A drone racing league needs a first-person-view racing quadcopter that its pilots and the public can fly on the same courses. Pilots hit gates often and have minutes between heats, so a damaged corner must be exchanged, motor included, in the pits. Spectators must tell the aircraft apart by colour, from above and below, and see which way each one points. The course's timing gates read an infrared signal. Each aircraft also carries a recording camera, whose button and ports must stay reachable.

The maker moulds plastics, cuts sheet and assembles circuit boards. It cannot work carbon laminate.

Given items:
- Battery: 5 cells, 18.5 V, 2,200 mAh, 154 A, 106 x 42 x 35 mm, 275 g.
- Recording camera: cube, 38 x 38 x 36 mm, 74 g, button underneath, ports behind.
- Pilot's camera: 19 mm wide, M2 threads in its sides.
- Radio: 5.8 GHz video, 2.4 GHz control.

| Target or limit | Value |
|---|---|
| Volume | 2,000 a year |
| Propellers (racing class) | 7 inch |
| Envelope, propellers turning | 480 x 430 x 120 mm |
| Flying mass with both cameras | 1,400 g at most |
| Full thrust over weight | 5 at least |
| Top speed | 120 km/h at least |
| Recording payload | 100 g at 7 g |
| Knock on the nose | 100 N |
| Sideways push on anything that stands up from the body | 50 N |
| Pilot's camera, set by hand before flight | 25 to 40 degrees up |
| Exchange of one corner | 5 minutes, hand tools, no soldering |
| Colour told apart | at 100 m |
| Weather | dry, up to 35 °C |

The designer's answer:

**Room for four discs and a body**

The propellers set the plan. Each is 177.8 mm across, and the body between them must hold a 38 mm camera cube and a row of electronics, so I expect it to be nearly 60 mm wide. A square motor pattern with 207 mm sides leaves 29 mm between tips, but its discs come within 103.5 - 88.9 = 14.6 mm of the centre line and would cut the body. I keep 207 mm fore and aft and widen the pattern to 252 mm. The discs now stay 37 mm from the centre line, about 12 mm clear of the shell. The swept plan is 430 x 385 mm.

The battery can go on top or underneath. On top it hides the surface that spectators see best, so it hangs below on two straps. The price is that the aircraft lands on its battery. A crushed lithium pack can burn, so it lies in a polycarbonate tray that takes the blows, with a 3 mm floor, a 2 mm wall up the front and low sides. The straps run in grooves under the floor, so that the tray cannot slide. Before release it must pass a drop test.

**Thrust**

At the 1,400 g limit, a ratio of 5 asks for 17.2 N a rotor. I size for 18.1 N. The ideal power for that through one disc is about 315 W; at an efficiency near 0.7 it is 450 W, or 0.215 N m at 20,000 rpm. A bought 2510 outrunner of 1,250 rpm/V gives 0.0076 N m an ampere, so 29 A makes 0.22 N m and the 40 A limit makes 0.30 N m. There is no reducer. Two 4 x 9 x 4 bearings carry the shaft, and a screw head under the lower one takes the thrust. Four motors draw 116 A, about 120 A with the rest, inside the pack's 154 A. If all four reach their 40 A limit at once they draw 160 A, so the flight controller holds the pack's current to 154 A after a second.

The pitch is 101.6 mm: 122 km/h at 20,000 rpm, and 141 km/h at the motor's free speed on 18.5 V. Level speed lies somewhere below the second figure.

**A corner that slides out**

One plate with four arms is light and simple, but a bent arm then means stripping the aircraft. I make four separate arms and clamp them between a 3 mm bottom plate and a 2 mm clamp plate, both 6061-T6. Each arm has two M3 screws of its own and a forked root that runs onto a pillar of the clamp plate. Thrust puts about 18.1 x 149 / 22 = 120 N into the outer screw, which is little for M3.

The motor controllers could share one board in the middle. That puts 4 x 7 = 28 W more under a shell that already holds 15 W, and leaves three motor leads to undo at each exchange. So each arm carries its own controller, which plugs into the main board through two 3.5 mm bullet contacts and a four-pin header. The plugs stop 0.5 mm short of the sockets' mouths, so the screws alone place the arm.

Without carbon, the arm is phenolic laminate or aluminium. Phenolic has about a ninth of aluminium's stiffness and leads hardly any heat. I take 5 mm 7075-T6 with three windows. At the inner window 14 mm of width remains: 18.1 N x 108 mm / 58.3 mm³ = 33.5 MPa. The motor rises about 1 mm. With some 90 g at its end the arm rings near 70 Hz, below the 137 Hz at which the rotors turn in hover.

The arm is also the heat sink. A 17 x 14 mm gap pad, squeezed to 4 mm, has 2.8 K/W; I estimate 4 K/W from arm to propeller wash. At 7 W that is 48 K over the air.

**Light above and below**

LED boards lie under the roof, under the slope behind the nose, on top of each arm and underneath it, about 900 LEDs in all. Each arm board also carries an infrared emitter for the gates. The shells over the upper boards are smoked polycarbonate, which survives knocks and hides the boards when they are dark. The strips under the arms lie bare. The canopy wall is 1.5 mm, the arm covers' 1.4 mm. A long sloping nose and a V fin, 48 mm across its tips, show the heading.

**Two cameras in one nose**

Side by side, the cameras take 57 mm before any wall, and the pilot's lens leaves the centre line. I stack them. The cube lies in a V-shaped trough in the chin, tilted with the nose, with two windows for its button and ports. The pilot's camera pivots above it in a polyurethane bracket. A rib stops it at 22.5 degrees; at 45 degrees it is still 1 mm clear of the board above. The canopy is thinned to 1 mm and polished before its lens, and a foam arch keeps the LEDs' light out.

**Making 2,000 a year**

Plates and arms are cut from sheet and drilled, so their outlines need no tooling. The eight plastic shapes are injection moulded. That asks for draft, and for edges leaning 4 degrees where mould halves close on each other around openings. Only the tail bracket needs a slide, for its antenna holes and louvres; the camera bracket's pivot holes and slanting screw holes, which also lie off the draw, are drilled. The battery's and the recording camera's pads, the hood and the insulating film are die cut. Boards are etched and reflowed. Motors, propellers, radio, connectors and fasteners are bought.

**Wiring and air**

The battery plugs into an XT90 under the main board; pulling it is the hard stop. Three leads run from each motor to bullets under its arm board. The flight controller sits on silicone grommets and hangs on one free loop of 15 cores. Coaxial leads run from the radio to two video antennas and a control whip in the tail. Air enters beside the chin and leaves through the tail's louvres and vents in the plate.

**Assembly and service**

The clamp plate is screwed loosely to the bottom plate and the straps are threaded. Cradle, tail bracket, standoffs, main board and radio follow. Each arm is built on the bench, slid in and screwed. Then come the stack nuts, flight controller, pilot's camera, LED boards, recording camera, canopy with its fin, antennas, propellers, and the battery in its tray. To change an arm: battery and tray off, two screws out, one stack screw eased from below, and the arm slides out with board, motor and cover. The battery pad has holes over the screws it would hide.

**Check against the brief**

The model's two video antennas are still the ones with stiff stems.

- Propellers: met, 177.8 mm.
- Envelope: met, 430 x 385 x about 106 mm; the antenna caps are highest.
- Mass: met by estimate. I planned on 1,074 g with the recording camera; the sum of the pieces is nearer 1,255 g, about 70 g of it the price of aluminium over carbon and 26 g the battery's tray. To be weighed; 145 g are left.
- Thrust over weight: not shown yet. By estimate it is 72.4 N / (1.255 kg x 9.81) = 5.9, but 20,000 rpm takes 16 V plus losses, and the pack's sag at 120 A is still to be worked out.
- Top speed: to be tested.
- Payload: to be tested. 7 N acting 23 mm ahead of the plate puts only about 5 MPa into the cradle's 2 mm flange, but the trough's walls, cut by two windows, and the bracket that keeps the camera down are not worked out.
- Nose knock: to be tested. If the two canopy posts take all 100 N without their ribs, they see about 37 MPa.
- Sideways push: missed by the antennas. 50 N at a cap, 44 mm up the stem, puts 50 x 44 / 3.2 mm³ = 690 MPa into a 3.2 mm stem, which bends; the antenna unscrews. Before release both video antennas must be exchanged for ones whose stems flex and spring back; whether these survive 50 N, stay up at speed, and keep out of the propellers when bent, is to be tested. To be tested on the fin, whose most loaded screw pulls about 66 N.
- Camera tilt: range met, 22.5 to 45 degrees. Whether friction holds it is to be tested. Setting by hand is missed: three screws hold the canopy over it. The canopy needs an opening there, unless the league, which must be asked, allows a key.
- Corner exchange: no soldering, met; five minutes, to be tested. Whether a gate hit spares the plates and the main board is to be worked out before release.
- Recording camera's button and ports: the button is met, through its window. The ports are to be tested: the battery's tray stands about 26 mm behind them in line with a plug, so a longer plug needs the battery off. If the league won't have that, an angled plug must be supplied.
- Signal to the timing gates: to be tested.
- Colour at 100 m, and heading from above and below: to be tested.
- 35 °C: to be tested; the estimate puts the controllers near 83 °C at full thrust.
- Volume: not shown. Machine and assembly hours for 2,000 aircraft, with 8,000 arms, are to be worked out.
- Flown by the public: open. The propellers are unguarded; safe distances must be agreed with the league.

Weak spots I accept: the smoked shell costs both cameras some light. Changing the recording camera means taking the canopy off; so does changing the tilt, which stays open. The motors are open to dust. At full thrust the pack lasts 2.2 Ah / 120 A = 66 s, so heat length depends on how the pilot flies. The XT90 carries 90 A steadily and 180 A for 30 s, so full thrust is for bursts. Nothing enforces that yet: the flight controller must be set to bring the current down to 90 A within 30 s.

design.py (build123d, millimetres) builds the pieces and their assembly, and ends with product, the parts list, where each made piece names the folder of its shop programs. Its other words: bodies: what moves as one, the first standing still; joins: how the copies of a body hold; joints: a tree, each at 0 in the pose drawn; holds_by: the pair that keeps a setting, or hand, or load; stops: copies that meet at the end of a range; cables: drawn only; order: each copy with the way it comes from, and how far; show: about six seconds of the product at work; yearly: how many are made in a year; spec: the ratings, loads, sizes and flows of such a product; drives: what moves each axis; tools: tool points with their payload; balances: it walks, flies, swims or balances. Part 1 of 3:

FILE: design.py
"""The nose points to -y, and +x is its left."""

import functools
import math

from build123d import *


# ---------------------------------------------------------------- layout
MOTOR_R, ARM_ANGLE = 163, 39.4  # motor axes from the middle; arms from the cross axis
HEADINGS = (360 - ARM_ANGLE, 180 + ARM_ANGLE, 180 - ARM_ANGLE, ARM_ANGLE)
ROTORS = ("front left", "front right", "rear right", "rear left")
BLADE_ANGLES = (23, 38, 13, 49)
DRAFT, SHUT_OFF = 1, 4  # degrees: of moulded walls, and of edges where the mould's halves close on each other
M2_FREE, M25_FREE, M3_FREE = 2.4, 2.9, 3.2
M25_SINK, M3_SINK = 5.7, 6.8  # take ISO 10642 heads

STRAP_W, STRAP_T, STRAP_X, STRAP_Y = 15, 1, 11, 37.5
BATTERY_W, BATTERY_L, BATTERY_H, BATTERY_Y = 42, 106, 35, 6  # a 5S 2200 mAh pack on its side
PAD_W, PAD_L, PAD_T, PAD_R, KEY_HOLE_D = BATTERY_W, 56, 2, 3, 7.2
PLATE_T, ARM_T, CLAMP_T = 3, 5, 2
TRAY_T, TRAY_WALL, TRAY_PLAY, TRAY_R, TRAY_H = 3, 2, 0.2, 2.5, 36  # the battery's tray: floor, walls, play, radius inside, height in front
TRAY_SIDE = ((-49, TRAY_H + 1), (-39, 12))  # its sides fall off behind the front: from the battery's middle, and height
Z_PLATE = TRAY_T + BATTERY_H + PAD_T
Z_ARM = Z_PLATE + PLATE_T
Z_DECK = Z_ARM + ARM_T
BOARD_LIFT, BOARD_T, PANEL_T = 5, 1.6, 1
Z_BOARD = Z_DECK + BOARD_LIFT
Z_PARTS = Z_BOARD + BOARD_T
FLANGE_T, STANDOFF_L, STANDOFF_AF, STANDOFF_D = 2, 23, 5, 5.8  # across flats and corners
Z_FLANGE = Z_ARM + FLANGE_T
Z_ROOF_BOARD = Z_FLANGE + STANDOFF_L

# ---------------------------------------------------------------- frame
STACK = 30.5  # the standard M3 square of flight controllers
ARM_SCREW_R, ROOT_SCREW = 36, (13.4, 5.5)  # an arm's outer and inner screw
PILLAR_L = 6  # ends short of the bottom plate, so that the plates close on the arms
FRONT_STANDOFF, REAR_STANDOFF, BOARD_POST, CANOPY_SCREW = (19, -41), (7.5, 88), (16, 72), (22, -51)
CRADLE_PEG, TAIL_PEG, PEG_D, PEG_L = (12, -51), (14.5, 94), 3.1, 2  # locate the mouldings in holes of M3_FREE
PLATE_EDGE = ((25.4, -55.3), (25.6, 45), (24.2, 99.2))
LOBE_W, LOBE_R, PLATE_FILLET = 25, 42, 2.5
STRAP_SLOT, XT90_WINDOW, XT90_Y = (3, 19), (22.5, 12), 76
PLATE_WINDOWS = ((0, -36, 12, 22), (0, 0, 13, 34), (0, 35.5, 12, 21))  # save mass: x, y, width, length
PLATE_VENTS = ((0, 58.5, 41, 16), (17.8, 84, 7, 11), (-17.8, 84, 7, 11))  # under the radio and behind the battery
CLAMP_W, CLAMP_L, CLAMP_LOBE_W, CLAMP_LOBE_R, CLAMP_WINDOW = 40, 42, 19, 41, (13, 26)
NUT_HOLE, NUT_D, NUT_H, NUT_SHANK = 4.2, 6.3, 1.5, 0.9  # the standard M3 self-clinching nut and standoff

# Along an arm, y runs outward from the motor's axis and x across.
ARM_W, ARM_NECK, ARM_ROOT_GAP, ARM_ROOT_R = 27, -22, 0.15, 8
FORK_W, FORK_LEAD_IN = NUT_HOLE + 0.3, 1
ARM_HEAD = ((ARM_W / 2, 6), (4.5, 15), (4, 24))
MOTOR_HOLES, MOTOR_SLOT_W, MOTOR_RELIEF_D = (16, 19), 3.5, 7  # the standard M3 cross of this motor size
ARM_WINDOWS = ((-108, -81, 13, 16), (-75, -60.7, 17, 18), (-46, -20, 19.5, 19.5))  # from y, to y, and the width at each
BRIDGE_Y, HEAT_PAD = -53.7, (17, 14, 4.5)  # the pad is squeezed to 4
TOE_SCREW_Y, STRIP_END_SCREW_Y, BOARD_SCREW_Y, COVER_SCREW_Y = 20.3, -16.5, -78, -111.3

# ---------------------------------------------------------------- canopy
WALL, INSIDE_R, SHARP_CREASE = 1.5, 0.8, 60  # walls that turn by more degrees than this have the radius inside
Z_RIM, Z_ROOF, NOSE_Y, NOSE_SLOPE = Z_PLATE + 1, Z_PLATE + 34.5, -109, 52.5
NOSE = Plane((0, NOSE_Y, Z_RIM), x_dir=(1, 0, 0), z_dir=(0, -math.sin(math.radians(NOSE_SLOPE)), math.cos(math.radians(NOSE_SLOPE))))


def on_nose(x, up, out=0):
    """A point on the sloping nose: across, up the slope, and out of it."""
    return tuple(NOSE.from_local_coords((x, up, out)))


CANOPY_CORNERS = {
    "lip": (23.4, NOSE_Y, Z_RIM), "lip mid": (0, NOSE_Y, Z_RIM), "rim 1": (25.8, -83, Z_RIM), "rim 2": (29, -22.5, Z_RIM), "rim 3": (28.4, 0, Z_RIM),
    "rim 4": (29, 24, Z_RIM), "rim 5": (29, 46, Z_RIM), "rim 6": (26.4, 101.2, Z_RIM), "rim mid": (0, 105, Z_RIM),
    "shoulder": on_nose(23.8, 40), "brow": on_nose(18.6, 62.5), "apex": on_nose(0, 69),
    "temple": (21, -31, Z_ROOF - 0.1), "dip": (0, 0.5, Z_ROOF), "front gable": (28.4, -22.5, Z_ROOF - 1.7), "waist": (24.5, 0, Z_ROOF - 1.2), "rear gable": (28.4, 24, Z_ROOF - 1.7),
    "hip": (18.5, 61, Z_ROOF - 1), "flank": (25.3, 100.4, Z_ROOF - 4), "step front": (9, 68, Z_ROOF - 1.4), "step rear": (22.3, 92, Z_ROOF - 1.9),
    "plinth tip": (0, 52, Z_ROOF), "plinth front": (8, 70, Z_ROOF), "plinth rear": (21.8, 94.5, Z_ROOF), "tail": (24, 100.4, Z_ROOF), "tail mid": (0, 104.2, Z_ROOF),
}
CANOPY_RIM = ("lip mid", "lip", "rim 1", "rim 2", "rim 3", "rim 4", "rim 5", "rim 6", "rim mid")
CANOPY_FACETS = (
    ("lip mid", "lip", "shoulder", "brow", "apex"),
    ("apex", "brow", "dip"), ("brow", "temple", "dip"), ("shoulder", "temple", "brow"), ("shoulder", "front gable", "temple"),
    ("temple", "front gable", "waist"), ("temple", "waist", "dip"), ("dip", "waist", "rear gable"), ("dip", "rear gable", "hip"),
    ("dip", "hip", "step front", "plinth tip"), ("hip", "step rear", "step front"), ("rear gable", "step rear", "hip"), ("rear gable", "flank", "step rear"),
    ("plinth tip", "step front", "plinth front"), ("step front", "step rear", "plinth rear", "plinth front"), ("step rear", "tail", "plinth rear"), ("step rear", "flank", "tail"),
    ("tail mid", "plinth tip", "plinth front", "plinth rear", "tail"),
    ("lip", "rim 1", "shoulder"), ("rim 1", "rim 2", "front gable", "shoulder"), ("rim 2", "rim 3", "front gable"), ("front gable", "rim 3", "waist"),
    ("waist", "rim 3", "rear gable"), ("rim 3", "rim 4", "rear gable"), ("rim 4", "rim 5", "rear gable"), ("rim 5", "rim 6", "flank", "rear gable"),
    ("rim 6", "rim mid", "tail mid", "tail", "flank"),
)
CANOPY_BEVELS, BEVEL_W = (("lip", "shoulder", "brow", "apex"), ("rim 6", "flank", "tail", "tail mid")), 1
SPINE_CUT, SPINE_RUN_OUT = 0.25, 2  # the narrow flat along the ridge behind the nose
WINDOW_AT, WINDOW, WINDOW_R = (12.4, 26.2), (12, 7.2), 1
DISH, DISH_DEPTH = (12.4, 10.8), 0.4  # round the window; it leads a fingertip in
SWITCH, BUTTON_H, BUTTON_GAP = (6, 6, 2.5), 4.3, 0.4
PANE_D, PANE_T, PANE_SLOPE = 12, 1, 20  # the nose is thinned and polished from inside, before the pilot's lens
PANE_DROP = 4  # the pane runs on down the nose, for the lens at its lowest tilt
SHELL_GAP = 0.4
Z_CANOPY_BOSS, CANOPY_BOSS_D, CANOPY_POST_D = Z_ARM + 15, 6.6, 5.8
BOSS_ROOT_X, BOSS_BLEND = 26.2, 3
INSERT_D, INSERT_L = 3.5, 4  # the standard M2.5 heat-set insert
TAIL_OPENING_W = 42  # at its top
TAIL_SCREW_Y, WELL_D = 99.6, 5.4  # the canopy's rear screw lies in a well behind the fin
WELL_DEPTH, WELL_WALL = 4.5, 1.1
Z_WELL = Z_ROOF - WELL_DEPTH

FIN_LEAN, FIN_VALLEY = 38, ((43, 3.7), (93.6, 0.6))  # the blades' inner faces meet in a line from bow to notch: y, height
FIN_KNEE, FIN_TIP = (94, 28.3), (112, 28.9)  # on the inner face: y, height
FIN_NOSE_Y, FIN_HEEL_Y = 40.5, 93.2
FIN_OUTSIDE = ((2.6, 43.2, 0), (5.9, 47.6, 4.9), (23.1, 94.3, 26.6), (24, 109, 27.6), (4.4, 95, 0))  # bow, cheek, knee, tip, heel
FIN_KEEL, FIN_CREASE = ((47, 5.6), (66, 5.5)), (66, 4.2)  # the shallow V in the valley: its edge on the inner face, and its middle
FIN_SCREWS, FIN_BOSS_D, FIN_INSERT = ((0, 66), (5.6, 80), (-5.6, 80)), 6, (3, 3.4)  # holes of M2 heat-set inserts
FIN_SEAT, GATE_POCKET = (5, 2), (42.8, 2.6, 0.6)  # in the canopy: under each screw's head; for the scar of the fin's gate, y, across, deep

# ---------------------------------------------------------------- arm cover
COVER_WALL, COVER_H, RIDGE_H, COVER_ROOT_Y, COVER_END_X = 1.4, 11.3, 23.2, -145, 25.2
COVER_TOP_W, COVER_BORE, COVER_BLEND = 20, 32, 1
COVER_CORNERS = {
    "toe mid": (0, 28.5, 0), "toe": (7.5, 28.5, 0), "guard": (23.3, -0.9, 0), "neck": (ARM_W / 2, -22.5, 0), "root": (ARM_W / 2, COVER_ROOT_Y, 0), "root mid": (0, COVER_ROOT_Y, 0),
    "toe top mid": (0, 22, COVER_H), "toe top": (7.6, 22, COVER_H), "guard top": (19.7, -0.5, COVER_H), "neck top": (COVER_TOP_W / 2, -21.9, COVER_H),
    "eave": (COVER_TOP_W / 2, -110, COVER_H), "eave root": (COVER_TOP_W / 2, COVER_ROOT_Y + 1, COVER_H),
    "ridge start": (0, -27, COVER_H), "ridge top": (0, -126, RIDGE_H), "ridge root": (0, COVER_ROOT_Y + 2, RIDGE_H),
}
COVER_RIM = ("toe mid", "toe", "guard", "neck", "root", "root mid")
COVER_FACETS = (
    ("toe mid", "toe", "toe top", "toe top mid"), ("toe", "guard", "guard top", "toe top"), ("guard", "neck", "neck top", "guard top"),
    ("neck", "root", "eave root", "eave", "neck top"), ("ridge start", "toe top mid", "toe top", "guard top", "neck top", "eave"),
    ("ridge start", "eave", "ridge top"), ("eave", "eave root", "ridge root", "ridge top"), ("root mid", "ridge root", "eave root", "root"),
)
COVER_BOSS_D, SMALL_PILOT_D, BOSS_HOLE_D = 4.6, 1.8, 5.4  # the inner boss passes through the arm board
COVER_POST, COVER_POST_D = (5.5, -29), 2  # hold the board's tip down on its heat pad

# ---------------------------------------------------------------- motor 2510 and propeller 7 x 4 x 3
BELL_D, BELL_WALL, BELL_Z, SEAT_D, SEAT_Z, SPOKES = 30.5, 1.4, 4.5, 12, 22, 6
STATOR_D, STATOR_H, STATOR_Z, TEETH, POLES, AIR_GAP = 25, 10, 6, 12, 14, 0.25
TOOTH_W, COIL_W, COIL_R = 2, 3.6, (7, 11.3)
BASE_D, BASE_T, TUBE_D, LEAD_OUT, LEAD_PITCH = 29, 3.5, 11, 11.5, 3
BEARING, BEARING_Z = (4, 9, 4), (2.5, 13)  # 684ZZ
SHAFT_D, SHAFT_TOP = 5, 35.5
PROP_D, PROP_PITCH, HUB_D, HUB_T = 177.8, 101.6, 14.5, 7
BLADE_ROWS = (  # radius, leading edge, trailing edge, height of the middle, thickness
    (5, 3.6, -2.4, 3.6, 2.6), (10, 6.2, -3.2, 3.8, 2.2), (16, 8.7, -4.6, 3.9, 1.9), (23, 10.6, -5.6, 4, 1.7), (35, 12.4, -6, 4, 1.5),
    (51, 12.3, -4.8, 4, 1.3), (68, 10.5, -2.9, 3.9, 1), (80, 8.4, -1.3, 3.8, 0.8), (85.5, 6.9, -0.6, 3.7, 0.7), (PROP_D / 2 - 0.1, 2, -0.1, 3.2, 0.4),
)
BLADE_STEEPEST = 30

# ---------------------------------------------------------------- cameras, tail, antennas
CUBE_W, CUBE_L, CUBE_UP, CUBE_GAP = 38, 36, 24.3, 0.2
CRADLE_W, FOAM, FOAM_SQUEEZE, FOAM_UP = 50.4, (30, 10, 3), 1, 29
CRADLE_FLANGE_Y, CRADLE_RIB_Y, CRADLE_FOOT_R = -58, -92, 0.5  # where the flange and the ribs begin; the radius between them
SHUTTER_DEPTH, SHUTTER_D, PORTS_UP, USB_X, CARD_X = 19, 11, 14.5, -7, 7  # the cube's button underneath, its ports behind
CHIN_WINDOWS = ((-89.5, 20, 14), (-68.2, 30, 8))  # over the button and the ports: y, width, length
CAMERA_W, CAMERA_H, CAMERA_BACK, CAMERA_FRONT, LENS_D, LENS_L = 19, 14, 5, 4, 12, 9  # 19 mm camera with M2 side threads
CAMERA_PIVOT, CAMERA_TILT = (0, -63.2, Z_ARM + 30.2), 90 - NOSE_SLOPE
LENS_UP = NOSE.to_local_coords(Vector(CAMERA_PIVOT)).Y
HOOD_EDGE, HOOD_ARCH, HOOD_T, HOOD_R = ((14.5, 43.6), (14.5, 61.3), (0, 66.3)), (14, 61.4, 6.5), 8, 1  # across and up the nose; the arch's width, top and radius
CHEEK_T, CHEEK_FRONT_Y, WEB_Y, WEB_T, WEB_H, SLEEVE_D, PIVOT_HOLE = 5, -67.5, -46.6, 2.4, 10, 9, 2.1
WAVE_T = 0.5  # a wave washer, pressed flat
LOWEST_TILT, STOP_T, STOP_SPAN = 22.5, 4.5, (-8, -2)  # the camera's back comes to lie on a rib, over this span below its axis
TAIL_Y, TAIL_T, TAIL_FLANGE_Y, TAIL_BOSS_D = 100.2, 2.3, 83, 7.5
SMA_X, SMA_Z, SMA_D, SMA_HOLE, SMA_AF = 14.7, Z_ARM + 21, 6.35, 6.5, 8  # SMA, 1/4-36
KEY_PLAY, KEY_T, KEY_DEPTH = 0.1, 1.8, 2.2  # ribs at both flats of each socket's hexagon
LOUVRES = ((SMA_X, Z_ARM + 9, 4.5, 10), (-SMA_X, Z_ARM + 9, 4.5, 10), (6.4, Z_ARM + 14, 3, 20), (-6.4, Z_ARM + 19, 3, 10))  # x, z, width, height
WHIP_AT, WHIP_FOOT = (-6.4, TAIL_Y, Z_ARM + 7), (5.4, 5)
WHIP_HOLE, WHIP_BARB = 3.8, (4.4, 1.5)  # the hole lets the MMCX plug of the whip's lead through
WHIP_D, WHIP_L = 3, 31  # a quarter wave at 2.4 GHz
ANTENNA_Y, ANTENNA_RISE, ANTENNA_ROLL, ANTENNA_BEND_R, ANTENNA_STEM, STEM_D, CAP_D, CAP_L = 105, 39, 9, 14, 44, 3.2, 14, 11

# ---------------------------------------------------------------- boards and connectors
JOINT_R, JOINT_GAP, ARM_BOARD_W = 34, 0.5, 19
JOINT_Y = JOINT_R - MOTOR_R
PLUG_Y = JOINT_Y + JOINT_GAP  # an arm's plugs stop short of their sockets' mouths, so that its screws alone place it
BOARD_NUT_D = 5.1
MAIN_EDGE = ((19.5, -33), (19.5, -15), (23, -10), (23, 10), (19.5, 15), (19.5, 83))
FC_W, GROMMET_HOLE, Z_FC = 37, 4, Z_BOARD + 6.5
STRIP_W, STRIP_ENDS, STRIP_R, STRIP_T = 20, (-120, -13), 2, 0.8
STRIP_HOLES = ((COVER_SCREW_Y, M2_FREE), (BOARD_SCREW_Y, M25_FREE), (STRIP_END_SCREW_Y, M25_FREE))
FILM_T, FILM_HOLE_D, FILM_R = 0.2, 3.2, 1
FILM_WINDOWS = ((0, -97.3, 11, 18.6), (0, -65.8, 15, 10), (0, -28.4, 15, 11.6))  # round the strip's header, decoder and drivers: x, y, width, length
ROOF_EDGE = ((15, -32), (15, -45), (23, -45), (23, -12), (21.5, -8), (21.5, -1), (23, 1), (23, 80), (12, 93))
BROW_W, BROW_L, BROW_SLOPE, BROW_AT = 36, 33.5, 22, (0, -47.7, Z_ARM + 33.8)
BROW = Plane(BROW_AT, x_dir=(1, 0, 0), z_dir=(0, math.sin(math.radians(BROW_SLOPE)), math.cos(math.radians(BROW_SLOPE))))
BROW_SCREW, BROW_PILOT_L = (12.25, -6), 7
BULLET_PIN, BULLET_D, BULLET_Z, BULLET_FOOT = (3.5, 5.5), 4.5, 2.5, 3  # the standard 3.5 mm bullet contact, as in an XT60
BULLET_SOCKET_L, BULLET_PLUG_L, POLE_X, SIGNAL_L = 8, 6.5, 6, 6
MOTOR_SOCKET_Y, PHASE_PITCH = -33.7, 5.9
STRIP_LINK_Y, ROOF_LINK, RADIO_LINK = -92, (1, 36), (0, 59)
CONTROLLER_LINKS, CONTROLLER_POLES = ((0, -13.6), (0, -17.2)), 15  # mouths of the sockets on main board and flight controller
SH_SIDE, SH_SIDE_GRIP = (CONTROLLER_POLES + 2, 4.25, 2.95), 2.2  # the standard JST SH side-entry socket
CAMERA_LEAD, BROW_LEAD, BROW_SOCKET = (12, -29.5), (-12, -29.5), (-4, 3)
SOCKET_H, PIN_GRIP, SH_H, SH_WALL = 4.3, 2.5, 4.3, 0.5
PLUG_WALL, PLUG_PRESS = 0.8, 0.04  # plugs hold by friction
RADIO_W, RADIO_ENDS, RADIO_LIFT, RADIO_PORT_Z = 40, (55, 79), 6, 3
RADIO_PORTS = (SMA_X, -SMA_X, 0)  # video, video, control
MMCX_D = 2.4  # the standard MMCX coaxial socket
XT90, XT90_PITCH, XT90_HOLE = (21, 10.5, 20), 11, 6.5  # the standard XT90 socket

ARMS = [Rot(0, 0, heading - 90) * Pos(0, MOTOR_R, 0) for heading in HEADINGS]
QUARTERS = ((1, -1), (-1, -1), (-1, 1), (1, 1))
STACK_SCREWS = [(STACK / 2 * x, STACK / 2 * y) for x, y in QUARTERS]
ROOT_SCREWS = [(ROOT_SCREW[0] * x, ROOT_SCREW[1] * y) for x, y in QUARTERS]
ARM_SCREWS = [(ARM_SCREW_R * math.cos(math.radians(heading)), ARM_SCREW_R * math.sin(math.radians(heading))) for heading in HEADINGS]
UP = (Align.CENTER, Align.CENTER, Align.MIN)
DOWN = (Align.CENTER, Align.CENTER, Align.MAX)
SLOPE, SHUT_SLOPE = (math.tan(math.radians(angle)) for angle in (DRAFT, SHUT_OFF))


# ---------------------------------------------------------------- helpers
def pair(point):
    """A point and its mirror image on the other side."""
    return [tuple(point), (-point[0], *point[1:])]


def both_sides(half):
    """The closed outline whose one half is given."""
    return [*half, *[(-x, y) for x, y in reversed(half) if x]]


def outline(points, mode=Mode.ADD):
    """A polygon in the current sketch, whichever way round its points run."""
    turn = sum(a[0] * b[1] - a[1] * b[0] for a, b in zip(points, [*points[1:], points[0]]))
    return Polygon(*(points if turn > 0 else points[::-1]), align=None, mode=mode)


def faceted(corners, facets, rim, wall=0.0):
    """A solid of flat facets, mirrored about x = 0, that stands on its rim. With wall: the room inside it."""
    points = {name: Vector(at) for name, at in corners.items()}
    triangles = [(facet[0], a, b) for facet in facets for a, b in zip(facet[1:], facet[2:])]
    normals = [(points[b] - points[a]).cross(points[c] - points[a]).normalized() for a, b, c in triangles]
    for name in points if wall else ():
        inward = [n * -math.copysign(1, n.Z) for n, triangle in zip(normals, triangles) if name in triangle]
        free = [Vector(n.X * bool(points[name].X), n.Y, n.Z * (name not in rim)) for n in inward]
        shift, pushes = Vector(), [0.0] * len(free)
        for _ in range(300):  # the shortest move that leaves a wall to every facet at this corner
            for k, way in enumerate(free):
                push = max((wall - shift.dot(way)) / way.dot(way), -pushes[k])
                shift, pushes[k] = shift + way * push, pushes[k] + push
        points[name] += shift
    loops = [[(side * points[name].X, points[name].Y, points[name].Z) for name in triangle] for triangle in triangles for side in (1, -1)]
    loops.append([(x, y, points[rim[0]].Z) for x, y in both_sides([(points[name].X, points[name].Y) for name in rim])])
    return Solid(Shell([Face(Wire.make_polygon(loop)) for loop in loops])).fix().clean()


def rounded_inside(room):
    """The room inside a faceted shell, with a radius in each of its sharp creases."""
    rim, corners = room.faces().sort_by(Axis.Z)[0], []
    for edge in room.edges() - rim.edges():
        one, other = (face.normal_at() for face in room.faces() if edge in face.edges())
        half, out = math.radians(one.get_angle(other) / 2), (one + other).normalized()
        if half > math.radians(SHARP_CREASE / 2) and not room.is_inside(edge.center() + (one - other) * 0.1 - out * 0.01):
            with BuildPart() as corner:
                with BuildSketch(Plane(edge.center() - out * (INSIDE_R - 0.02) / math.cos(half), x_dir=out, z_dir=edge % 0.5)):
                    outline([(0, 0), *[(WALL * math.cos(turn), WALL * math.sin(turn)) for turn in (-half, 0, half)]])
                    Circle(INSIDE_R, mode=Mode.SUBTRACT)
                extrude(amount=edge.length / 2 + INSIDE_R, both=True)
            corners.append(corner.part)
    return room - corners


def tapered(d, height, mode=Mode.ADD):
    """A boss or core pin with draft, d at its foot; it hangs down if the height is negative."""
    return Cone(d / 2, d / 2 - abs(height) * SLOPE / 2, abs(height), rotation=(180 * (height < 0), 0, 0), align=UP, mode=mode)


# ---------------------------------------------------------------- frame
def make_bottom_plate():
    with BuildPart() as plate:
        with BuildSketch() as plan:
            outline(both_sides(PLATE_EDGE))
            for heading in HEADINGS:
                Rectangle(LOBE_R, LOBE_W, rotation=heading, align=(Align.MIN, Align.CENTER))
            fillet(plan.vertices(), PLATE_FILLET)
            with GridLocations(2 * STRAP_X, 2 * STRAP_Y, 2, 2):
                SlotOverall(STRAP_SLOT[1], STRAP_SLOT[0], rotation=90, mode=Mode.SUBTRACT)
            for x, y, width, length in (*PLATE_WINDOWS, *PLATE_VENTS, (0, XT90_Y, *XT90_WINDOW)):
                with Locations((x, y)):
                    RectangleRounded(width, length, 2, mode=Mode.SUBTRACT)
            with Locations(*pair(CRADLE_PEG), *pair(TAIL_PEG)):
                Circle(M3_FREE / 2, mode=Mode.SUBTRACT)
        extrude(amount=PLATE_T)
        for places, d, sink in SUNK_HOLES:
            with Locations(*[Pos(x, y, 0) * Rot(180, 0, 0) for x, y in places]):
                CounterSinkHole(d / 2, sink / 2, PLATE_T, 90)
    return plate.part


SUNK_HOLES = (  # no head stands out toward the battery
    ([*STACK_SCREWS, *ARM_SCREWS, *ROOT_SCREWS, *pair(FRONT_STANDOFF), *pair(REAR_STANDOFF), *pair(BOARD_POST)], M3_FREE, M3_SINK),
    (pair(CANOPY_SCREW), M25_FREE, M25_SINK),
)


def make_clamp_plate():
    with BuildPart() as plate:
        with BuildSketch() as plan:
            Rectangle(CLAMP_W, CLAMP_L)
            for heading in HEADINGS:
                Rectangle(CLAMP_LOBE_R, CLAMP_LOBE_W, rotation=heading, align=(Align.MIN, Align.CENTER))
            fillet(plan.vertices(), PLATE_FILLET)
            RectangleRounded(*CLAMP_WINDOW, PLATE_FILLET, mode=Mode.SUBTRACT)
            with Locations(*STACK_SCREWS, *ARM_SCREWS, *ROOT_SCREWS):
                Circle(NUT_HOLE / 2, mode=Mode.SUBTRACT)
        extrude(amount=CLAMP_T)
    return plate.part


def on_arm(x, y):
    """A point of the aircraft's plan as the rear left arm sees it."""
    at = (ARMS[3].inverse() * Pos(x, y)).position
    return at.X, at.Y


FORK_X, FORK_Y = on_arm(*STACK_SCREWS[3])
ARM_HOLES = [(on_arm(*ARM_SCREWS[3]), M3_FREE), (on_arm(*ROOT_SCREWS[3]), M3_FREE), ((0, COVER_SCREW_Y), M2_FREE), ((0, BOARD_SCREW_Y), M25_FREE), ((0, TOE_SCREW_Y), M2_FREE)]
ARM_THREAD = ((0, STRIP_END_SCREW_Y), 2.5)


def make_arm():
    """One arm serves all four corners: two of them lie upside down.

    Its forked root runs onto a pillar of the clamp plate. With its own two screws out and that pillar's eased, it slides out with board, motor and cover.
    It is also the heat sink of its motor controller: its flanks and head lie in the propeller's wash.
    """
    with BuildPart() as arm:
        with BuildSketch() as plan:
            outline(both_sides(((ARM_W / 2, ARM_ROOT_R - MOTOR_R), *ARM_HEAD)))
            with Locations(ARMS[3].inverse() * Pos(ARM_ROOT_GAP, ARM_ROOT_GAP)):
                Rectangle(2 * MOTOR_R, 2 * MOTOR_R, align=Align.MIN, mode=Mode.INTERSECT)
            fillet(plan.vertices(), PLATE_FILLET)
            with Locations((FORK_X, (FORK_Y - MOTOR_R) / 2)):
                SlotCenterToCenter(FORK_Y + MOTOR_R, FORK_W, rotation=90, mode=Mode.SUBTRACT)
            fillet(plan.vertices().sort_by_distance((FORK_X, -MOTOR_R, 0))[:2], FORK_LEAD_IN)
            Circle(MOTOR_RELIEF_D / 2, mode=Mode.SUBTRACT)
            with PolarLocations(sum(MOTOR_HOLES) / 4, 4, 45):
                SlotCenterToCenter((MOTOR_HOLES[1] - MOTOR_HOLES[0]) / 2, MOTOR_SLOT_W, mode=Mode.SUBTRACT)
            for at, d in (*ARM_HOLES, ARM_THREAD):
                with Locations(at):
                    Circle(d / 2, mode=Mode.SUBTRACT)
        extrude(amount=ARM_T)
        with BuildSketch() as windows:  # the strip's header and chips stand in them, and the motor's plugs hang over the last
            for start, end, inner_w, outer_w in ARM_WINDOWS:
                outline(both_sides(((inner_w / 2, start), (outer_w / 2, end))))
            fillet(windows.vertices(), PLATE_FILLET)
        extrude(amount=ARM_T, mode=Mode.SUBTRACT)
    return arm.part


# ---------------------------------------------------------------- shells
@functools.cache
def canopy_skin(wall=0.0):
    sharp = faceted(CANOPY_CORNERS, CANOPY_FACETS, CANOPY_RIM, wall)
    with BuildPart() as skin:
        add(sharp)
        for start, end in [crease for run in CANOPY_BEVELS for crease in zip(run, run[1:]) if not wall]:
            for middle in map(Vector, pair(tuple((Vector(CANOPY_CORNERS[start]) + Vector(CANOPY_CORNERS[end])) / 2))):
                one, other = (face.normal_at() for face in sharp.faces().sort_by_distance(middle)[:2])
                depth = BEVEL_W / 2 * math.tan(math.radians(one.get_angle(other)) / 2)
                split(bisect_by=Plane(middle, z_dir=one + other).offset(-depth), keep=Keep.BOTTOM)
        if not wall:
            apex, dip = Vector(CANOPY_CORNERS["apex"]), Vector(CANOPY_CORNERS["dip"])
            along = (dip - apex).normalized()
            with BuildSketch(Plane.YZ):
                outline([(at.Y, at.Z + rise) for at, rise in ((apex - along, -SPINE_CUT), (dip - along * SPINE_RUN_OUT, -SPINE_CUT), (dip, SPINE_CUT), (apex - along, 2))])
            extrude(amount=2 * BEVEL_W, both=True, mode=Mode.SUBTRACT)
    return skin.part


def canopy_openings():
    """The gates under which the arm covers end, and the opening that the tail bracket fills."""
    sill = Z_DECK - Z_RIM + 1
    gable = both_sides(((ARM_W / 2 + SHELL_GAP + sill * SHUT_SLOPE, -sill), (ARM_W / 2 + SHELL_GAP, 0), (COVER_TOP_W / 2 + SHELL_GAP, COVER_H + SHELL_GAP), (0, RIDGE_H + 1.5 * SHELL_GAP)))
    with BuildPart() as openings:
        for arm in ARMS:
            with BuildSketch(Plane(arm * Pos(0, COVER_ROOT_Y, Z_DECK) * Rot(90, 0, 0))):
                outline(gable)
            extrude(amount=-40)
        Box(2 * (COVER_END_X - 1), 100, 200, mode=Mode.SUBTRACT)
        with BuildSketch(Plane.XZ.offset(5 - TAIL_Y)):
            outline(both_sides([(tail_half_width(z), z) for z in (Z_RIM - 1, Z_ROOF - WALL)]))
        extrude(amount=-15)
    return openings.part


def tail_half_width(z):
    return TAIL_OPENING_W / 2 + (Z_ROOF - WALL - z) * SHUT_SLOPE


def canopy_blank():
    """The skin, with the well of the tail's screw and the hollows of its outside."""
    middle, normal = max(canopy_skin().find_intersection_points(Axis((*WINDOW_AT, 0), (0, 0, 1))), key=lambda hit: hit[0].Z)
    roof = Plane(middle, x_dir=Vector(0, 1, 0).cross(normal), z_dir=normal)
    with BuildPart() as blank:
        add(canopy_skin())
        with Locations((0, TAIL_SCREW_Y, Z_ROOF)):
            tapered(WELL_D, -WELL_DEPTH, Mode.SUBTRACT)
        with Locations((0, GATE_POCKET[0], Z_ROOF)):
            Cylinder(GATE_POCKET[1] / 2, 2 * GATE_POCKET[2], mode=Mode.SUBTRACT)
        for side in (-1, 1):
            with BuildSketch(roof.offset(side * DISH_DEPTH)):
                RectangleRounded(*(outer + side * (outer - inner + 0.2) for outer, inner in zip(DISH, WINDOW)), WINDOW_R)
        loft(ruled=True, mode=Mode.SUBTRACT)
    return blank.part


def make_canopy():
    with BuildPart() as room:
        add(rounded_inside(canopy_skin(WALL)))
        with BuildSketch(NOSE.offset(-WALL)):
            with Locations((0, LENS_UP - PANE_DROP / 2)):
                SlotCenterToCenter(PANE_DROP, PANE_D + 2 * (WALL - PANE_T) / math.tan(math.radians(PANE_SLOPE)), rotation=90)
        extrude(amount=WALL - PANE_T, taper=90 - PANE_SLOPE)
        with BuildSketch(Plane.XY.offset(Z_CANOPY_BOSS)) as bosses:  # for the screws; they blend into the side walls
            with Locations(*pair((BOSS_ROOT_X, CANOPY_SCREW[1]))):
                SlotCenterToCenter(2 * (BOSS_ROOT_X - CANOPY_SCREW[0]), CANOPY_BOSS_D)
            with Locations(*pair((BOSS_ROOT_X + CANOPY_BOSS_D, CANOPY_SCREW[1]))):
                Rectangle(2 * CANOPY_BOSS_D, 2 * CANOPY_BOSS_D)
            fillet(bosses.vertices().filter_by(lambda v: abs(abs(v.X) - BOSS_ROOT_X) < 0.01 and abs(v.Y - CANOPY_SCREW[1]) < CANOPY_BOSS_D - 1), BOSS_BLEND)
        extrude(amount=30, taper=-DRAFT / 2, mode=Mode.SUBTRACT)
        with Locations(*[(*at, Z_ROOF - FIN_SEAT[1]) for at in FIN_SCREWS]):
            Cylinder(FIN_SEAT[0] / 2, FIN_SEAT[1], align=UP, mode=Mode.SUBTRACT)
        add(canopy_openings())
        with Locations((0, TAIL_SCREW_Y, Z_ROOF)):  # the well stands on the tail bracket
            tapered(WELL_D + 2 * WELL_WALL, -WELL_DEPTH - WALL, Mode.SUBTRACT)
    with BuildPart() as canopy:
        add(canopy_blank())
        add(room.part, mode=Mode.SUBTRACT)
        with BuildSketch(Plane.XY.offset(Z_ROOF)):
            with Locations(WINDOW_AT):
                RectangleRounded(*WINDOW, WINDOW_R)
            with Locations((0, TAIL_SCREW_Y)):
                Circle(M25_FREE / 2)
            with Locations(*FIN_SCREWS):
                Circle(M2_FREE / 2)
        extrude(amount=-WELL_DEPTH - WALL, mode=Mode.SUBTRACT)
        with Locations(*pair((*CANOPY_SCREW, Z_CANOPY_BOSS))):
            Cylinder(INSERT_D / 2, INSERT_L + 1, align=UP, mode=Mode.SUBTRACT)
            tapered(M25_FREE + 0.2, 14, Mode.SUBTRACT)
    return canopy.part


@functools.cache
def cover_skin(wall=0.0):
    with BuildPart() as skin:
        add(faceted(COVER_CORNERS, COVER_FACETS, COVER_RIM, wall))
        if not wall:
            fillet(skin.edges().filter_by(lambda edge: edge.center().Z > 0.1 and edge.center().Y > ARM_NECK - 1), COVER_BLEND)  # round the guard
    return skin.part


def cover_blank():
    """The skin, cut off where it ends under the canopy's side."""
    return cover_skin().split(Plane(ARMS[3].inverse() * Pos(COVER_END_X, 0, 0) * Rot(0, 90 + SHUT_OFF, 0)))


def make_arm_cover_a():
    """The cover of the rear left and the front right arm, with the guard round the motor."""
    with BuildPart() as room:
        add(rounded_inside(cover_skin(COVER_WALL)))
        with Locations((0, TOE_SCREW_Y, 0), (0, COVER_SCREW_Y, 0)):
            Cone(COVER_BOSS_D / 2, COVER_BOSS_D / 2 + RIDGE_H * SLOPE / 2, RIDGE_H, align=UP, mode=Mode.SUBTRACT)
        with Locations(*pair((*COVER_POST, BOARD_LIFT + BOARD_T))):
            Cone(COVER_POST_D / 2, COVER_POST_D / 2 + COVER_H * SLOPE, COVER_H, align=UP, mode=Mode.SUBTRACT)
    with BuildPart() as cover:
        add(cover_blank())
        add(room.part, mode=Mode.SUBTRACT)
        with Locations((0, 0, COVER_H)):
            Cylinder(COVER_BORE / 2, 2 * COVER_WALL + 1, mode=Mode.SUBTRACT)
        for y, depth in ((TOE_SCREW_Y, COVER_H - COVER_WALL), (COVER_SCREW_Y, 18.5)):
            with Locations((0, y, 0)):
                tapered(SMALL_PILOT_D + 0.1, depth, Mode.SUBTRACT)
    return cover.part


def make_arm_cover_b():
    with BuildPart() as cover:
        add(mirror(make_arm_cover_a(), Plane.YZ, mode=Mode.PRIVATE))
    return cover.part


def on_blade(y, z):
    """A point on the inner face of the fin's left blade."""
    (bow_y, bow_z), (notch_y, notch_z) = FIN_VALLEY
    valley = notch_z + (bow_z - notch_z) * (notch_y - y) / (notch_y - bow_y)
    return (z - valley) * math.tan(math.radians(FIN_LEAN)), y, z


BLADE_CORNERS = [(0, FIN_NOSE_Y, 0), (0, FIN_HEEL_Y, 0), *[on_blade(*at) for at in (*FIN_VALLEY, FIN_KNEE, FIN_TIP)], *FIN_OUTSIDE]


def make_fin():
    """Two swept blades that meet in a V. It is screwed on from inside the canopy."""
    bow, notch, knee = (Vector(on_blade(*at)) for at in (*FIN_VALLEY, FIN_KNEE))
    with BuildPart() as boss:
        with Locations(FIN_SCREWS[1]):
            Cone(FIN_BOSS_D / 2, FIN_BOSS_D / 2 + FIN_KNEE[1] * SLOPE, FIN_KNEE[1], align=UP)
        split(bisect_by=Plane(notch, z_dir=(notch - bow).cross(knee - bow)).offset(0.5))
    with BuildPart() as fin:
        ConvexPolyhedron(BLADE_CORNERS)
        ConvexPolyhedron([tuple(bow), tuple(notch), *[on_blade(*at) for at in FIN_KEEL], (0, *FIN_CREASE), (0, FIN_CREASE[0], 1)])
        add(boss.part)
        mirror(about=Plane.YZ)
        with Locations(*FIN_SCREWS):
            Cylinder(FIN_INSERT[0] / 2, FIN_INSERT[1], align=UP, mode=Mode.SUBTRACT)
    return fin.part


CUBE_BACK = WALL + CUBE_L - FOAM_SQUEEZE + FOAM[2]  # depth of the cradle's back wall behind the nose
CUBE_FLOOR = CUBE_UP - CUBE_W / 2 - CUBE_GAP / 2
CUBE_TOP = Plane(on_nose(0, CUBE_FLOOR + CUBE_W + CUBE_GAP), z_dir=NOSE.y_dir)


def trough_corners(wall=0.0):
    """One side of the trough: at its keel, and in front and behind at the flange."""
    _, y, z = on_nose(0, CUBE_FLOOR - wall, -CUBE_BACK - wall)
    rise, steep = Z_FLANGE - z, math.tan(math.radians(NOSE_SLOPE))
    half = CUBE_W / 2 + CUBE_GAP + wall
    return (half, y, z), (half + rise * SLOPE, y - rise * steep, Z_FLANGE), (half + rise * SLOPE, y + rise / steep, Z_FLANGE)


def trough(wall=0.0):
    """The V in which the recording camera lies, from its keel up to the flange. With wall: its outside."""
    with BuildPart() as vee:
        ConvexPolyhedron([at for corner in trough_corners(wall) for at in pair(corner)])
        fillet(vee.edges().filter_by(lambda edge: edge.center().Z < Z_FLANGE - 1), INSIDE_R + wall)
    return vee.part


def cradle_blank():
    ear_x, ear_y = FRONT_STANDOFF
    with BuildPart() as blank:
        with BuildSketch(Plane.XY.offset(Z_ARM)) as flange:
            outline(both_sides(((CRADLE_W / 2, CRADLE_FLANGE_Y), (CRADLE_W / 2, ear_y - 1), (ear_x + 2, ear_y + 4), (ear_x - 4.5, ear_y + 4), (ear_x - 4.5, ear_y - 6))))
            fillet(flange.vertices(), 1.5)
        extrude(amount=FLANGE_T)
        add(trough(WALL))
    return blank.part


def cradle_posts():
    """The canopy's two posts. From each a rib runs down along the trough's side wall, and carries it."""
    inner, outer = (trough_corners(wall)[-1][0] for wall in (0, WALL))
    post_y, height = CANOPY_SCREW[1], Z_CANOPY_BOSS - Z_FLANGE
    with BuildPart() as posts:
        with BuildSketch(Plane.XY.offset(Z_FLANGE)) as plan:
            outline([(inner, NOSE_Y), (outer, NOSE_Y), (outer, post_y), (inner, post_y)])
            with Locations(CANOPY_SCREW):
                Circle(CANOPY_POST_D / 2)
            fillet(plan.vertices().filter_by(lambda v: CRADLE_FLANGE_Y < v.Y < post_y - 1), WALL)
        extrude(amount=height, taper=DRAFT / 2)
        split(bisect_by=Plane((0, CRADLE_RIB_Y, Z_FLANGE), z_dir=(0, -height, post_y - CANOPY_BOSS_D / 2 - CRADLE_RIB_Y)), keep=Keep.BOTTOM)
        mirror(about=Plane.YZ)
    return posts.part


def make_nose_cradle():
    """The chin under the nose: it carries the recording camera, leaves its button and ports free, and its posts carry the canopy"""
    posts = cradle_posts()
    with BuildPart() as cradle:
        add(cradle_blank())
        add(trough(), mode=Mode.SUBTRACT)
        split(bisect_by=NOSE.offset(-WALL - SHELL_GAP), keep=Keep.BOTTOM)
        with BuildSketch():
            for y, width, length in CHIN_WINDOWS:
                with Locations((0, y)):
                    RectangleRounded(width - 2 * Z_FLANGE * SLOPE, length - Z_FLANGE * SLOPE, 2)
        extrude(amount=Z_FLANGE, taper=-DRAFT, mode=Mode.SUBTRACT)
        with Locations(*pair((*CRADLE_PEG, Z_ARM))):
            tapered(PEG_D, -PEG_L)
        add(posts)
        on_flange = cradle.edges().filter_by_position(Axis.Z, Z_FLANGE - 0.1, Z_FLANGE + 0.1).filter_by_position(Axis.Y, CRADLE_FLANGE_Y + 0.1, 0)
        fillet(on_flange.filter_by(lambda edge: posts.distance_to(edge @ 0.5) < 0.01), CRADLE_FOOT_R)
        with Locations(*pair((*CANOPY_SCREW, Z_CANOPY_BOSS))):
            tapered(M25_FREE + 0.2, Z_ARM - Z_CANOPY_BOSS, Mode.SUBTRACT)
        with Locations(*pair((*FRONT_STANDOFF, Z_ARM))):
            Cylinder(M3_FREE / 2, FLANGE_T, align=UP, mode=Mode.SUBTRACT)
    return cradle.part


def bracket_blank():
    """Cheeks and web of the camera bracket, standing on the cradle's flange."""
    inner = CAMERA_W / 2 - (CAMERA_PIVOT[2] - Z_FLANGE) * SLOPE / 2
    width = CHEEK_T + (CAMERA_PIVOT[2] - Z_FLANGE) * SLOPE
    with BuildPart() as blank:
        with BuildSketch(Plane.XY.offset(Z_FLANGE)):
            with Locations(*pair((inner + width / 2, CHEEK_FRONT_Y))):
                Rectangle(width, WEB_Y + WEB_T / 2 - CHEEK_FRONT_Y, align=(Align.CENTER, Align.MIN))
        extrude(amount=45, taper=DRAFT / 2)
        split(bisect_by=BROW, keep=Keep.BOTTOM)
        split(bisect_by=NOSE.offset(-WALL - HOOD_T - SHELL_GAP), keep=Keep.BOTTOM)
        with BuildSketch(Plane.XY.offset(Z_FLANGE)):
            with Locations((0, WEB_Y - 0.2)):
                Rectangle(2 * inner + 2, WEB_T)
            for side in (1, -1):
                outline([(side * x, y) for x, y in ((inner + 3, WEB_Y - 2), (FRONT_STANDOFF[0], WEB_Y - 1), (FRONT_STANDOFF[0] + 1, WEB_Y + 3), (FRONT_STANDOFF[0] - 3.5, WEB_Y + 5), (inner + 3, WEB_Y))])
        extrude(amount=WEB_H, taper=DRAFT)
        lowest = Pos(CAMERA_PIVOT) * Rot(90 - LOWEST_TILT, 0, 0)
        (_, low_y, low_z), (_, top_y, top_z) = ((lowest * Pos(0, up, -CAMERA_BACK)).position for up in STOP_SPAN)
        spread = (top_z - Z_FLANGE) * SLOPE
        with BuildSketch(Plane.YZ):  # the stop
            outline([(low_y - spread, Z_FLANGE), (low_y, low_z), (top_y, top_z), (low_y + STOP_T, top_z), (low_y + STOP_T + spread, Z_FLANGE)])
        extrude(amount=CAMERA_W / 2 + 1, both=True)
    return blank.part


def make_camera_bracket():
    """Slides over the front standoffs; it pivots the pilot's camera, keeps the recording camera down and carries the brow board"""
    with BuildPart() as bracket:
        add(bracket_blank())
        split(bisect_by=CUBE_TOP)
        with Locations(*pair((*FRONT_STANDOFF, Z_FLANGE))):
            tapered(SLEEVE_D + 0.4, STANDOFF_L)
            tapered(STANDOFF_D + 0.45, STANDOFF_L, Mode.SUBTRACT)
        with Locations(CAMERA_PIVOT):
            Cylinder(PIVOT_HOLE / 2, CAMERA_W + 2 * CHEEK_T + 2, rotation=(0, 90, 0), mode=Mode.SUBTRACT)
        with Locations(*[BROW.location * Pos(at) for at in pair(BROW_SCREW)]):
            Cylinder(SMALL_PILOT_D / 2, BROW_PILOT_L, align=DOWN, mode=Mode.SUBTRACT)
    return bracket.part


def tail_openings():
    """The holes of the three antennas and the louvres, as seen from the front."""
    with BuildSketch() as openings:
        with Locations(*pair((SMA_X, SMA_Z))):
            Circle(SMA_HOLE / 2)
        with Locations(WHIP_AT[::2]):
            Circle(WHIP_HOLE / 2)
        for x, z, width, height in LOUVRES:
            with Locations((x, z)):
                RectangleRounded(width, height, 1)
    return openings.sketch


def make_tail_bracket():
    """Closes the tail, lets the body's warm air out, carries the antennas, and takes the canopy's rear screw"""
    height, boss_h = Z_ROOF - WALL - SHELL_GAP - Z_ARM, Z_WELL - WALL - Z_ARM
    with BuildPart() as bracket:
        with BuildSketch(Plane.XY.offset(Z_ARM)) as flange:
            outline(both_sides(((REAR_STANDOFF[0] + 5, TAIL_FLANGE_Y), (TAIL_OPENING_W / 2, TAIL_Y - 6), (TAIL_OPENING_W / 2, TAIL_Y))))
            fillet(flange.vertices().filter_by(lambda v: v.Y < TAIL_Y - 1), 2)
        extrude(amount=FLANGE_T)
        ConvexPolyhedron([at for z in (0, height) for side in (1, -1) for at in pair((tail_half_width(Z_ARM + z) - SHELL_GAP, TAIL_Y + side * (TAIL_T - z * SLOPE) / 2, Z_ARM + z))])
        with BuildSketch(Plane.XZ.offset(-TAIL_Y)):  # room for the canopy's well
            outline(both_sides([(TAIL_BOSS_D / 2 + SHELL_GAP + (z - boss_h) * SLOPE, Z_ARM + z) for z in (boss_h, height)]))
        extrude(amount=TAIL_T, both=True, mode=Mode.SUBTRACT)
        with BuildSketch(Plane.XZ.offset(-TAIL_Y)):
            add(tail_openings())
        extrude(amount=TAIL_T, both=True, mode=Mode.SUBTRACT)
        flat, top = (SMA_AF + KEY_PLAY) / 2, SMA_Z + SMA_AF / 2
        for x, side in [(x, side) for x in (SMA_X, -SMA_X) for side in (1, -1)]:  # gussets, which keep the sockets from turning
            ConvexPolyhedron([(x + side * across, y, z) for z, depth in ((Z_ARM, 6), (top, TAIL_T / 2 + KEY_DEPTH)) for y in (TAIL_Y, TAIL_Y - depth)
                              for across in (flat + (z - SMA_Z) * SLOPE / 2, flat + KEY_T + (top - z) * SLOPE / 2)])
        with Locations(*pair((*TAIL_PEG, Z_ARM))):
            tapered(PEG_D, -PEG_L)
        with Locations((0, TAIL_SCREW_Y, Z_ARM)):
            tapered(TAIL_BOSS_D + 0.5, boss_h)
            tapered(TAIL_BOSS_D - 2.8, boss_h - 7.5, Mode.SUBTRACT)
        with Locations((0, TAIL_SCREW_Y, Z_ARM + boss_h)):
            Cylinder(INSERT_D / 2, INSERT_L + 2, align=DOWN, mode=Mode.SUBTRACT)
        with Locations(*pair((*REAR_STANDOFF, Z_ARM))):
            Cylinder(M3_FREE / 2, FLANGE_T, align=UP, mode=Mode.SUBTRACT)
    return bracket.part


def tray_block(wall=0.0):
    """The battery's room in its tray. With wall: the tray's outside."""
    low = 0 if wall else TRAY_T
    with BuildPart() as block:
        ConvexPolyhedron([(side * (BATTERY_W / 2 + grow), end * (BATTERY_L / 2 + grow), z)
                          for z, grow in [(z, TRAY_PLAY + wall + (z - low) * SLOPE) for z in (low, TRAY_H)] for side, end in QUARTERS])
        fillet(block.edges().filter_by(lambda edge: edge.center().Z < TRAY_H - 1), TRAY_R + wall)
    return block.part


def make_battery_tray():
    """Takes the blows for the battery, on which the aircraft lands. The straps lie in grooves under it."""
    with BuildPart() as tray:
        add(tray_block(TRAY_WALL))
        add(tray_block(), mode=Mode.SUBTRACT)
        with BuildSketch(Plane.YZ):  # only the front is covered to the top
            outline([*TRAY_SIDE, (BATTERY_L, TRAY_SIDE[1][1]), (BATTERY_L, TRAY_SIDE[0][1])])
        extrude(amount=BATTERY_W, both=True, mode=Mode.SUBTRACT)
        with BuildSketch():
            with Locations(*[(0, y - BATTERY_Y) for y in (-STRAP_Y, STRAP_Y)]):
                Rectangle(2 * BATTERY_W, STRAP_W + 1)
        extrude(amount=STRAP_T, taper=DRAFT, mode=Mode.SUBTRACT)
    return tray.part


# ---------------------------------------------------------------- die-cut pieces
def make_battery_pad():
    with BuildPart() as pad:
        with BuildSketch():
            RectangleRounded(PAD_W, PAD_L, PAD_R)
            with Locations(*ROOT_SCREWS, *STACK_SCREWS):  # a key reaches these through it, to change an arm
                Circle(KEY_HOLE_D / 2, mode=Mode.SUBTRACT)
        extrude(amount=PAD_T)
    return pad.part


def make_camera_pad():
    with BuildPart() as pad:
        with BuildSketch():
            RectangleRounded(*FOAM[:2], PAD_R)
        extrude(amount=FOAM[2])
    return pad.part


def make_lens_hood():
    """Keeps the LEDs' light from the pilot's lens. It sticks inside the nose, and the recording camera closes its arch."""
    (width, top, radius), foot = HOOD_ARCH, HOOD_EDGE[0][1]
    with BuildPart() as hood:
        with BuildSketch() as plan:
            outline(both_sides(HOOD_EDGE))
            outline(both_sides(((width / 2, foot), (width / 2, top))), Mode.SUBTRACT)
            fillet(plan.vertices().filter_by(lambda v: abs(v.Y - top) > 0.01), HOOD_R)
            fillet(plan.vertices().filter_by(lambda v: abs(v.Y - top) < 0.01), radius)
        extrude(amount=HOOD_T)
    return hood.part


def make_strip_film():
    """Keeps the LED strip's copper off the arm."""
    with BuildPart() as film:
        with BuildSketch():
            with Locations((0, sum(STRIP_ENDS) / 2)):
                RectangleRounded(STRIP_W + 1, STRIP_ENDS[1] - STRIP_ENDS[0], STRIP_R)
            with Locations(*[(0, y) for y, _ in STRIP_HOLES]):
                Circle(FILM_HOLE_D / 2, mode=Mode.SUBTRACT)
            for x, y, width, length in FILM_WINDOWS:
                with Locations((x, y)):
                    RectangleRounded(width, length, FILM_R, mode=Mode.SUBTRACT)
        extrude(amount=FILM_T)
    return film.part


# ---------------------------------------------------------------- circuit boards, bare
def make_arm_board():
    """60 A motor controller underneath, LEDs and infrared emitter on top. Its root is free for 50 mm, and follows the main board's sockets in height."""
    with BuildPart() as board:
        with BuildSketch() as plan:
            outline(both_sides(((ARM_BOARD_W / 2, JOINT_Y + JOINT_GAP / 2), (ARM_BOARD_W / 2, -13))))
            Circle(COVER_BORE / 2 + 0.3, mode=Mode.SUBTRACT)
            fillet(plan.vertices(), 0.8)
            with Locations((0, COVER_SCREW_Y)):
                Circle(BOSS_HOLE_D / 2, mode=Mode.SUBTRACT)
        extrude(amount=BOARD_T)
    return board.part


def make_arm_strip():
    """LEDs under the arm; they are on its top face, and it is fitted face down, with its chips in the arm's windows."""
    with BuildPart() as board:
        with BuildSketch():
            with Locations((0, sum(STRIP_ENDS) / 2)):
                RectangleRounded(STRIP_W, STRIP_ENDS[1] - STRIP_ENDS[0], STRIP_R)
            for y, d in STRIP_HOLES:
                with Locations((0, y)):
                    Circle(d / 2, mode=Mode.SUBTRACT)
        extrude(amount=STRIP_T)
    return board.part

def make_main_board():
    with BuildPart() as board:
        with BuildSketch() as plan:
            for heading in HEADINGS:
                Rectangle(JOINT_R - JOINT_GAP / 2, ARM_BOARD_W + 3, rotation=heading, align=(Align.MIN, Align.CENTER))
            Rectangle(2 * MAIN_EDGE[0][0] + 3, 4 * JOINT_R, mode=Mode.INTERSECT)
            outline(both_sides(MAIN_EDGE))
            for heading in HEADINGS:  # a tongue for each arm's sockets
                Rectangle(JOINT_R - JOINT_GAP / 2, ARM_BOARD_W, rotation=heading, align=(Align.MIN, Align.CENTER))
            fillet(plan.vertices(), 1)
            with Locations(*STACK_SCREWS, *pair(BOARD_POST)):
                Circle(M3_FREE / 2, mode=Mode.SUBTRACT)
            with Locations(*pair((XT90_PITCH / 2, XT90_Y))):
                Circle(XT90_HOLE / 2, mode=Mode.SUBTRACT)
        extrude(amount=BOARD_T)
    return board.part


def make_flight_controller():
    with BuildPart() as board:
        with BuildSketch():
            RectangleRounded(FC_W, FC_W, (FC_W - STACK) / 2)
            with Locations(*STACK_SCREWS):
                Circle(GROMMET_HOLE / 2, mode=Mode.SUBTRACT)
        extrude(amount=BOARD_T)
    return board.part


def make_roof_board():
    """The LED field under the roof, with the LED controller underneath."""
    with BuildPart() as board:
        with BuildSketch() as plan:
            outline(both_sides(ROOF_EDGE))
            fillet(plan.vertices(), 1.5)
            with Locations(*pair(FRONT_STANDOFF), *pair(REAR_STANDOFF)):
                Circle(M3_FREE / 2, mode=Mode.SUBTRACT)
        extrude(amount=PANEL_T)
    return board.part


def make_brow_board():
    """The LED field under the slope behind the nose."""
    with BuildPart() as board:
        with BuildSketch():
            RectangleRounded(BROW_W, BROW_L, 1.5)
            with Locations(*pair(BROW_SCREW)):
                Circle(M2_FREE / 2, mode=Mode.SUBTRACT)
        extrude(amount=PANEL_T)
    return board.part


# ---------------------------------------------------------------- motor, bought as a unit
MOTOR_THREADS = [(r * math.cos(math.radians(a)), r * math.sin(math.radians(a))) for r, a in zip([d / 2 for d in MOTOR_HOLES] * 2, (45, 135, 225, 315))]
MAGNET_R = STATOR_D / 2 + AIR_GAP
MAGNET_T = BELL_D / 2 - BELL_WALL - MAGNET_R
RING_TOP = STATOR_Z + STATOR_H + 1


def make_motor_base():
    bore, outside, width = BEARING
    with BuildPart() as base:
        with BuildSketch():
            Circle(BASE_D / 2)
            with PolarLocations(BASE_D / 2 - 1.5, 3, 0, 270):
                Circle(5, mode=Mode.SUBTRACT)  # air inlets between the legs
            with Locations((0, -LEAD_OUT)):  # way out of the phase leads
                Rectangle(3.5 * LEAD_PITCH, BASE_D / 2, align=(Align.CENTER, Align.MAX), mode=Mode.SUBTRACT)
        extrude(amount=BASE_T)
        Cylinder(TUBE_D / 2, BEARING_Z[1] + width, align=UP)
        Cylinder(outside / 2 - 0.7, SEAT_Z, align=UP, mode=Mode.SUBTRACT)
        Cylinder(outside / 2, BEARING_Z[0] + width, align=UP, mode=Mode.SUBTRACT)
        with Locations((0, 0, BEARING_Z[1])):
            Cylinder(outside / 2, width, align=UP, mode=Mode.SUBTRACT)
        with Locations(*MOTOR_THREADS):
            Cylinder(1.5, BASE_T, align=UP, mode=Mode.SUBTRACT)
    return base.part


def make_motor_stator():
    with BuildPart() as core:
        with BuildSketch(Plane.XY.offset(STATOR_Z)):
            Circle(STATOR_D / 2)
            Circle(COIL_R[1] + 0.2, mode=Mode.SUBTRACT)
            with PolarLocations(STATOR_D / 2, TEETH, 180 / TEETH):
                Rectangle(3, 1.4, mode=Mode.SUBTRACT)  # slot openings
            with PolarLocations((TUBE_D + STATOR_D) / 4, TEETH):
                Rectangle((STATOR_D - TUBE_D) / 2 - 1, TOOTH_W)
            Circle(COIL_R[0] - 0.2)
            Circle(TUBE_D / 2, mode=Mode.SUBTRACT)
        extrude(amount=STATOR_H)
    return core.part


def make_motor_windings():
    with BuildPart() as coil:
        with BuildSketch(Plane.YZ.offset(COIL_R[0])):
            with Locations((0, STATOR_Z + STATOR_H / 2)):
                RectangleRounded(COIL_W, STATOR_H + 3, 1.4)
                Rectangle(TOOTH_W, STATOR_H, mode=Mode.SUBTRACT)
        extrude(amount=COIL_R[1] - COIL_R[0])
    with BuildPart() as windings:
        with PolarLocations(0, TEETH):
            add(coil.part)
        with BuildSketch(Plane.XY.offset(STATOR_Z - 1.5)):  # the wires from coil to coil
            Circle(COIL_R[0] + 0.6)
            Circle(TUBE_D / 2 + 0.5, mode=Mode.SUBTRACT)
        extrude(amount=1.2)
    return windings.part


def make_motor_bearing():
    bore, outside, width = BEARING
    with BuildPart() as bearing:
        Cylinder(outside / 2, width, align=UP)
        Cylinder(bore / 2, width, align=UP, mode=Mode.SUBTRACT)
        for z in (0, width - 0.3):  # shields
            with BuildSketch(Plane.XY.offset(z)):
                Circle(outside / 2 - 0.7)
                Circle(bore / 2 + 0.8, mode=Mode.SUBTRACT)
            extrude(amount=0.3, mode=Mode.SUBTRACT)
    return bearing.part


def make_motor_bell():
    r, top = BELL_D / 2, SEAT_Z - 3
    with BuildPart() as bell:
        with BuildSketch(Plane.XZ):
            outline([(SHAFT_D / 2, RING_TOP + 0.5), (TUBE_D / 2 - 1, RING_TOP + 0.5), (TUBE_D / 2, top - 0.5), (r - 1.5, top - 1), (r - 1.5, RING_TOP), (r, RING_TOP),
                     (r, top - 0.6), (r - 0.6, top), (SEAT_D / 2 + 1, top + 1.2), (SEAT_D / 2, SEAT_Z), (SHAFT_D / 2, SEAT_Z)])
        revolve(axis=Axis.Z)
        with BuildSketch(Plane.XY.offset(RING_TOP)) as windows:
            Circle(r - 1.7)
            Circle(SEAT_D / 2 + 1.2, mode=Mode.SUBTRACT)
            with PolarLocations(r / 2, SPOKES):
                Rectangle(r, 1.6, mode=Mode.SUBTRACT)
            fillet(windows.vertices(), 1)
        extrude(amount=5, mode=Mode.SUBTRACT)
    return bell.part


def make_motor_flux_ring():
    with BuildPart() as ring:
        with BuildSketch(Plane.XY.offset(BELL_Z)):
            Circle(BELL_D / 2)
            Circle(BELL_D / 2 - BELL_WALL, mode=Mode.SUBTRACT)
        extrude(amount=RING_TOP - BELL_Z)
    return ring.part


def make_motor_magnets():
    with BuildPart() as magnets:
        with BuildSketch(Plane.XY.offset(STATOR_Z - 0.5)):
            Circle(BELL_D / 2 - BELL_WALL)
            Circle(MAGNET_R, mode=Mode.SUBTRACT)
            with PolarLocations(MAGNET_R, POLES):
                Rectangle(2 * (MAGNET_T - 0.3), 1.2, mode=Mode.SUBTRACT)  # gaps, down to the adhesive
        extrude(amount=STATOR_H + 1)
    return magnets.part


def make_motor_shaft():
    """Hollow, with the M5 thread for the propeller's nut, a collar on the upper bearing and the retaining screw's head under the lower."""
    journal, low, collar = BEARING[0] / 2, BEARING_Z[0], BEARING_Z[1] + BEARING[2]
    with BuildPart() as shaft:
        with BuildSketch(Plane.XZ):
            outline([(0, low - 2), (journal + 0.8, low - 2), (journal + 0.8, low), (journal, low), (journal, collar), (SHAFT_D / 2, collar),
                     (SHAFT_D / 2, SHAFT_TOP - 0.4), (SHAFT_D / 2 - 0.4, SHAFT_TOP), (1.1, SHAFT_TOP), (1.1, low + 5), (0, low + 5)])
        revolve(axis=Axis.Z)
        with BuildSketch(Plane.XY.offset(low - 2)):
            RegularPolygon(1, 6, major_radius=False)
        extrude(amount=1.3, mode=Mode.SUBTRACT)
    return shaft.part
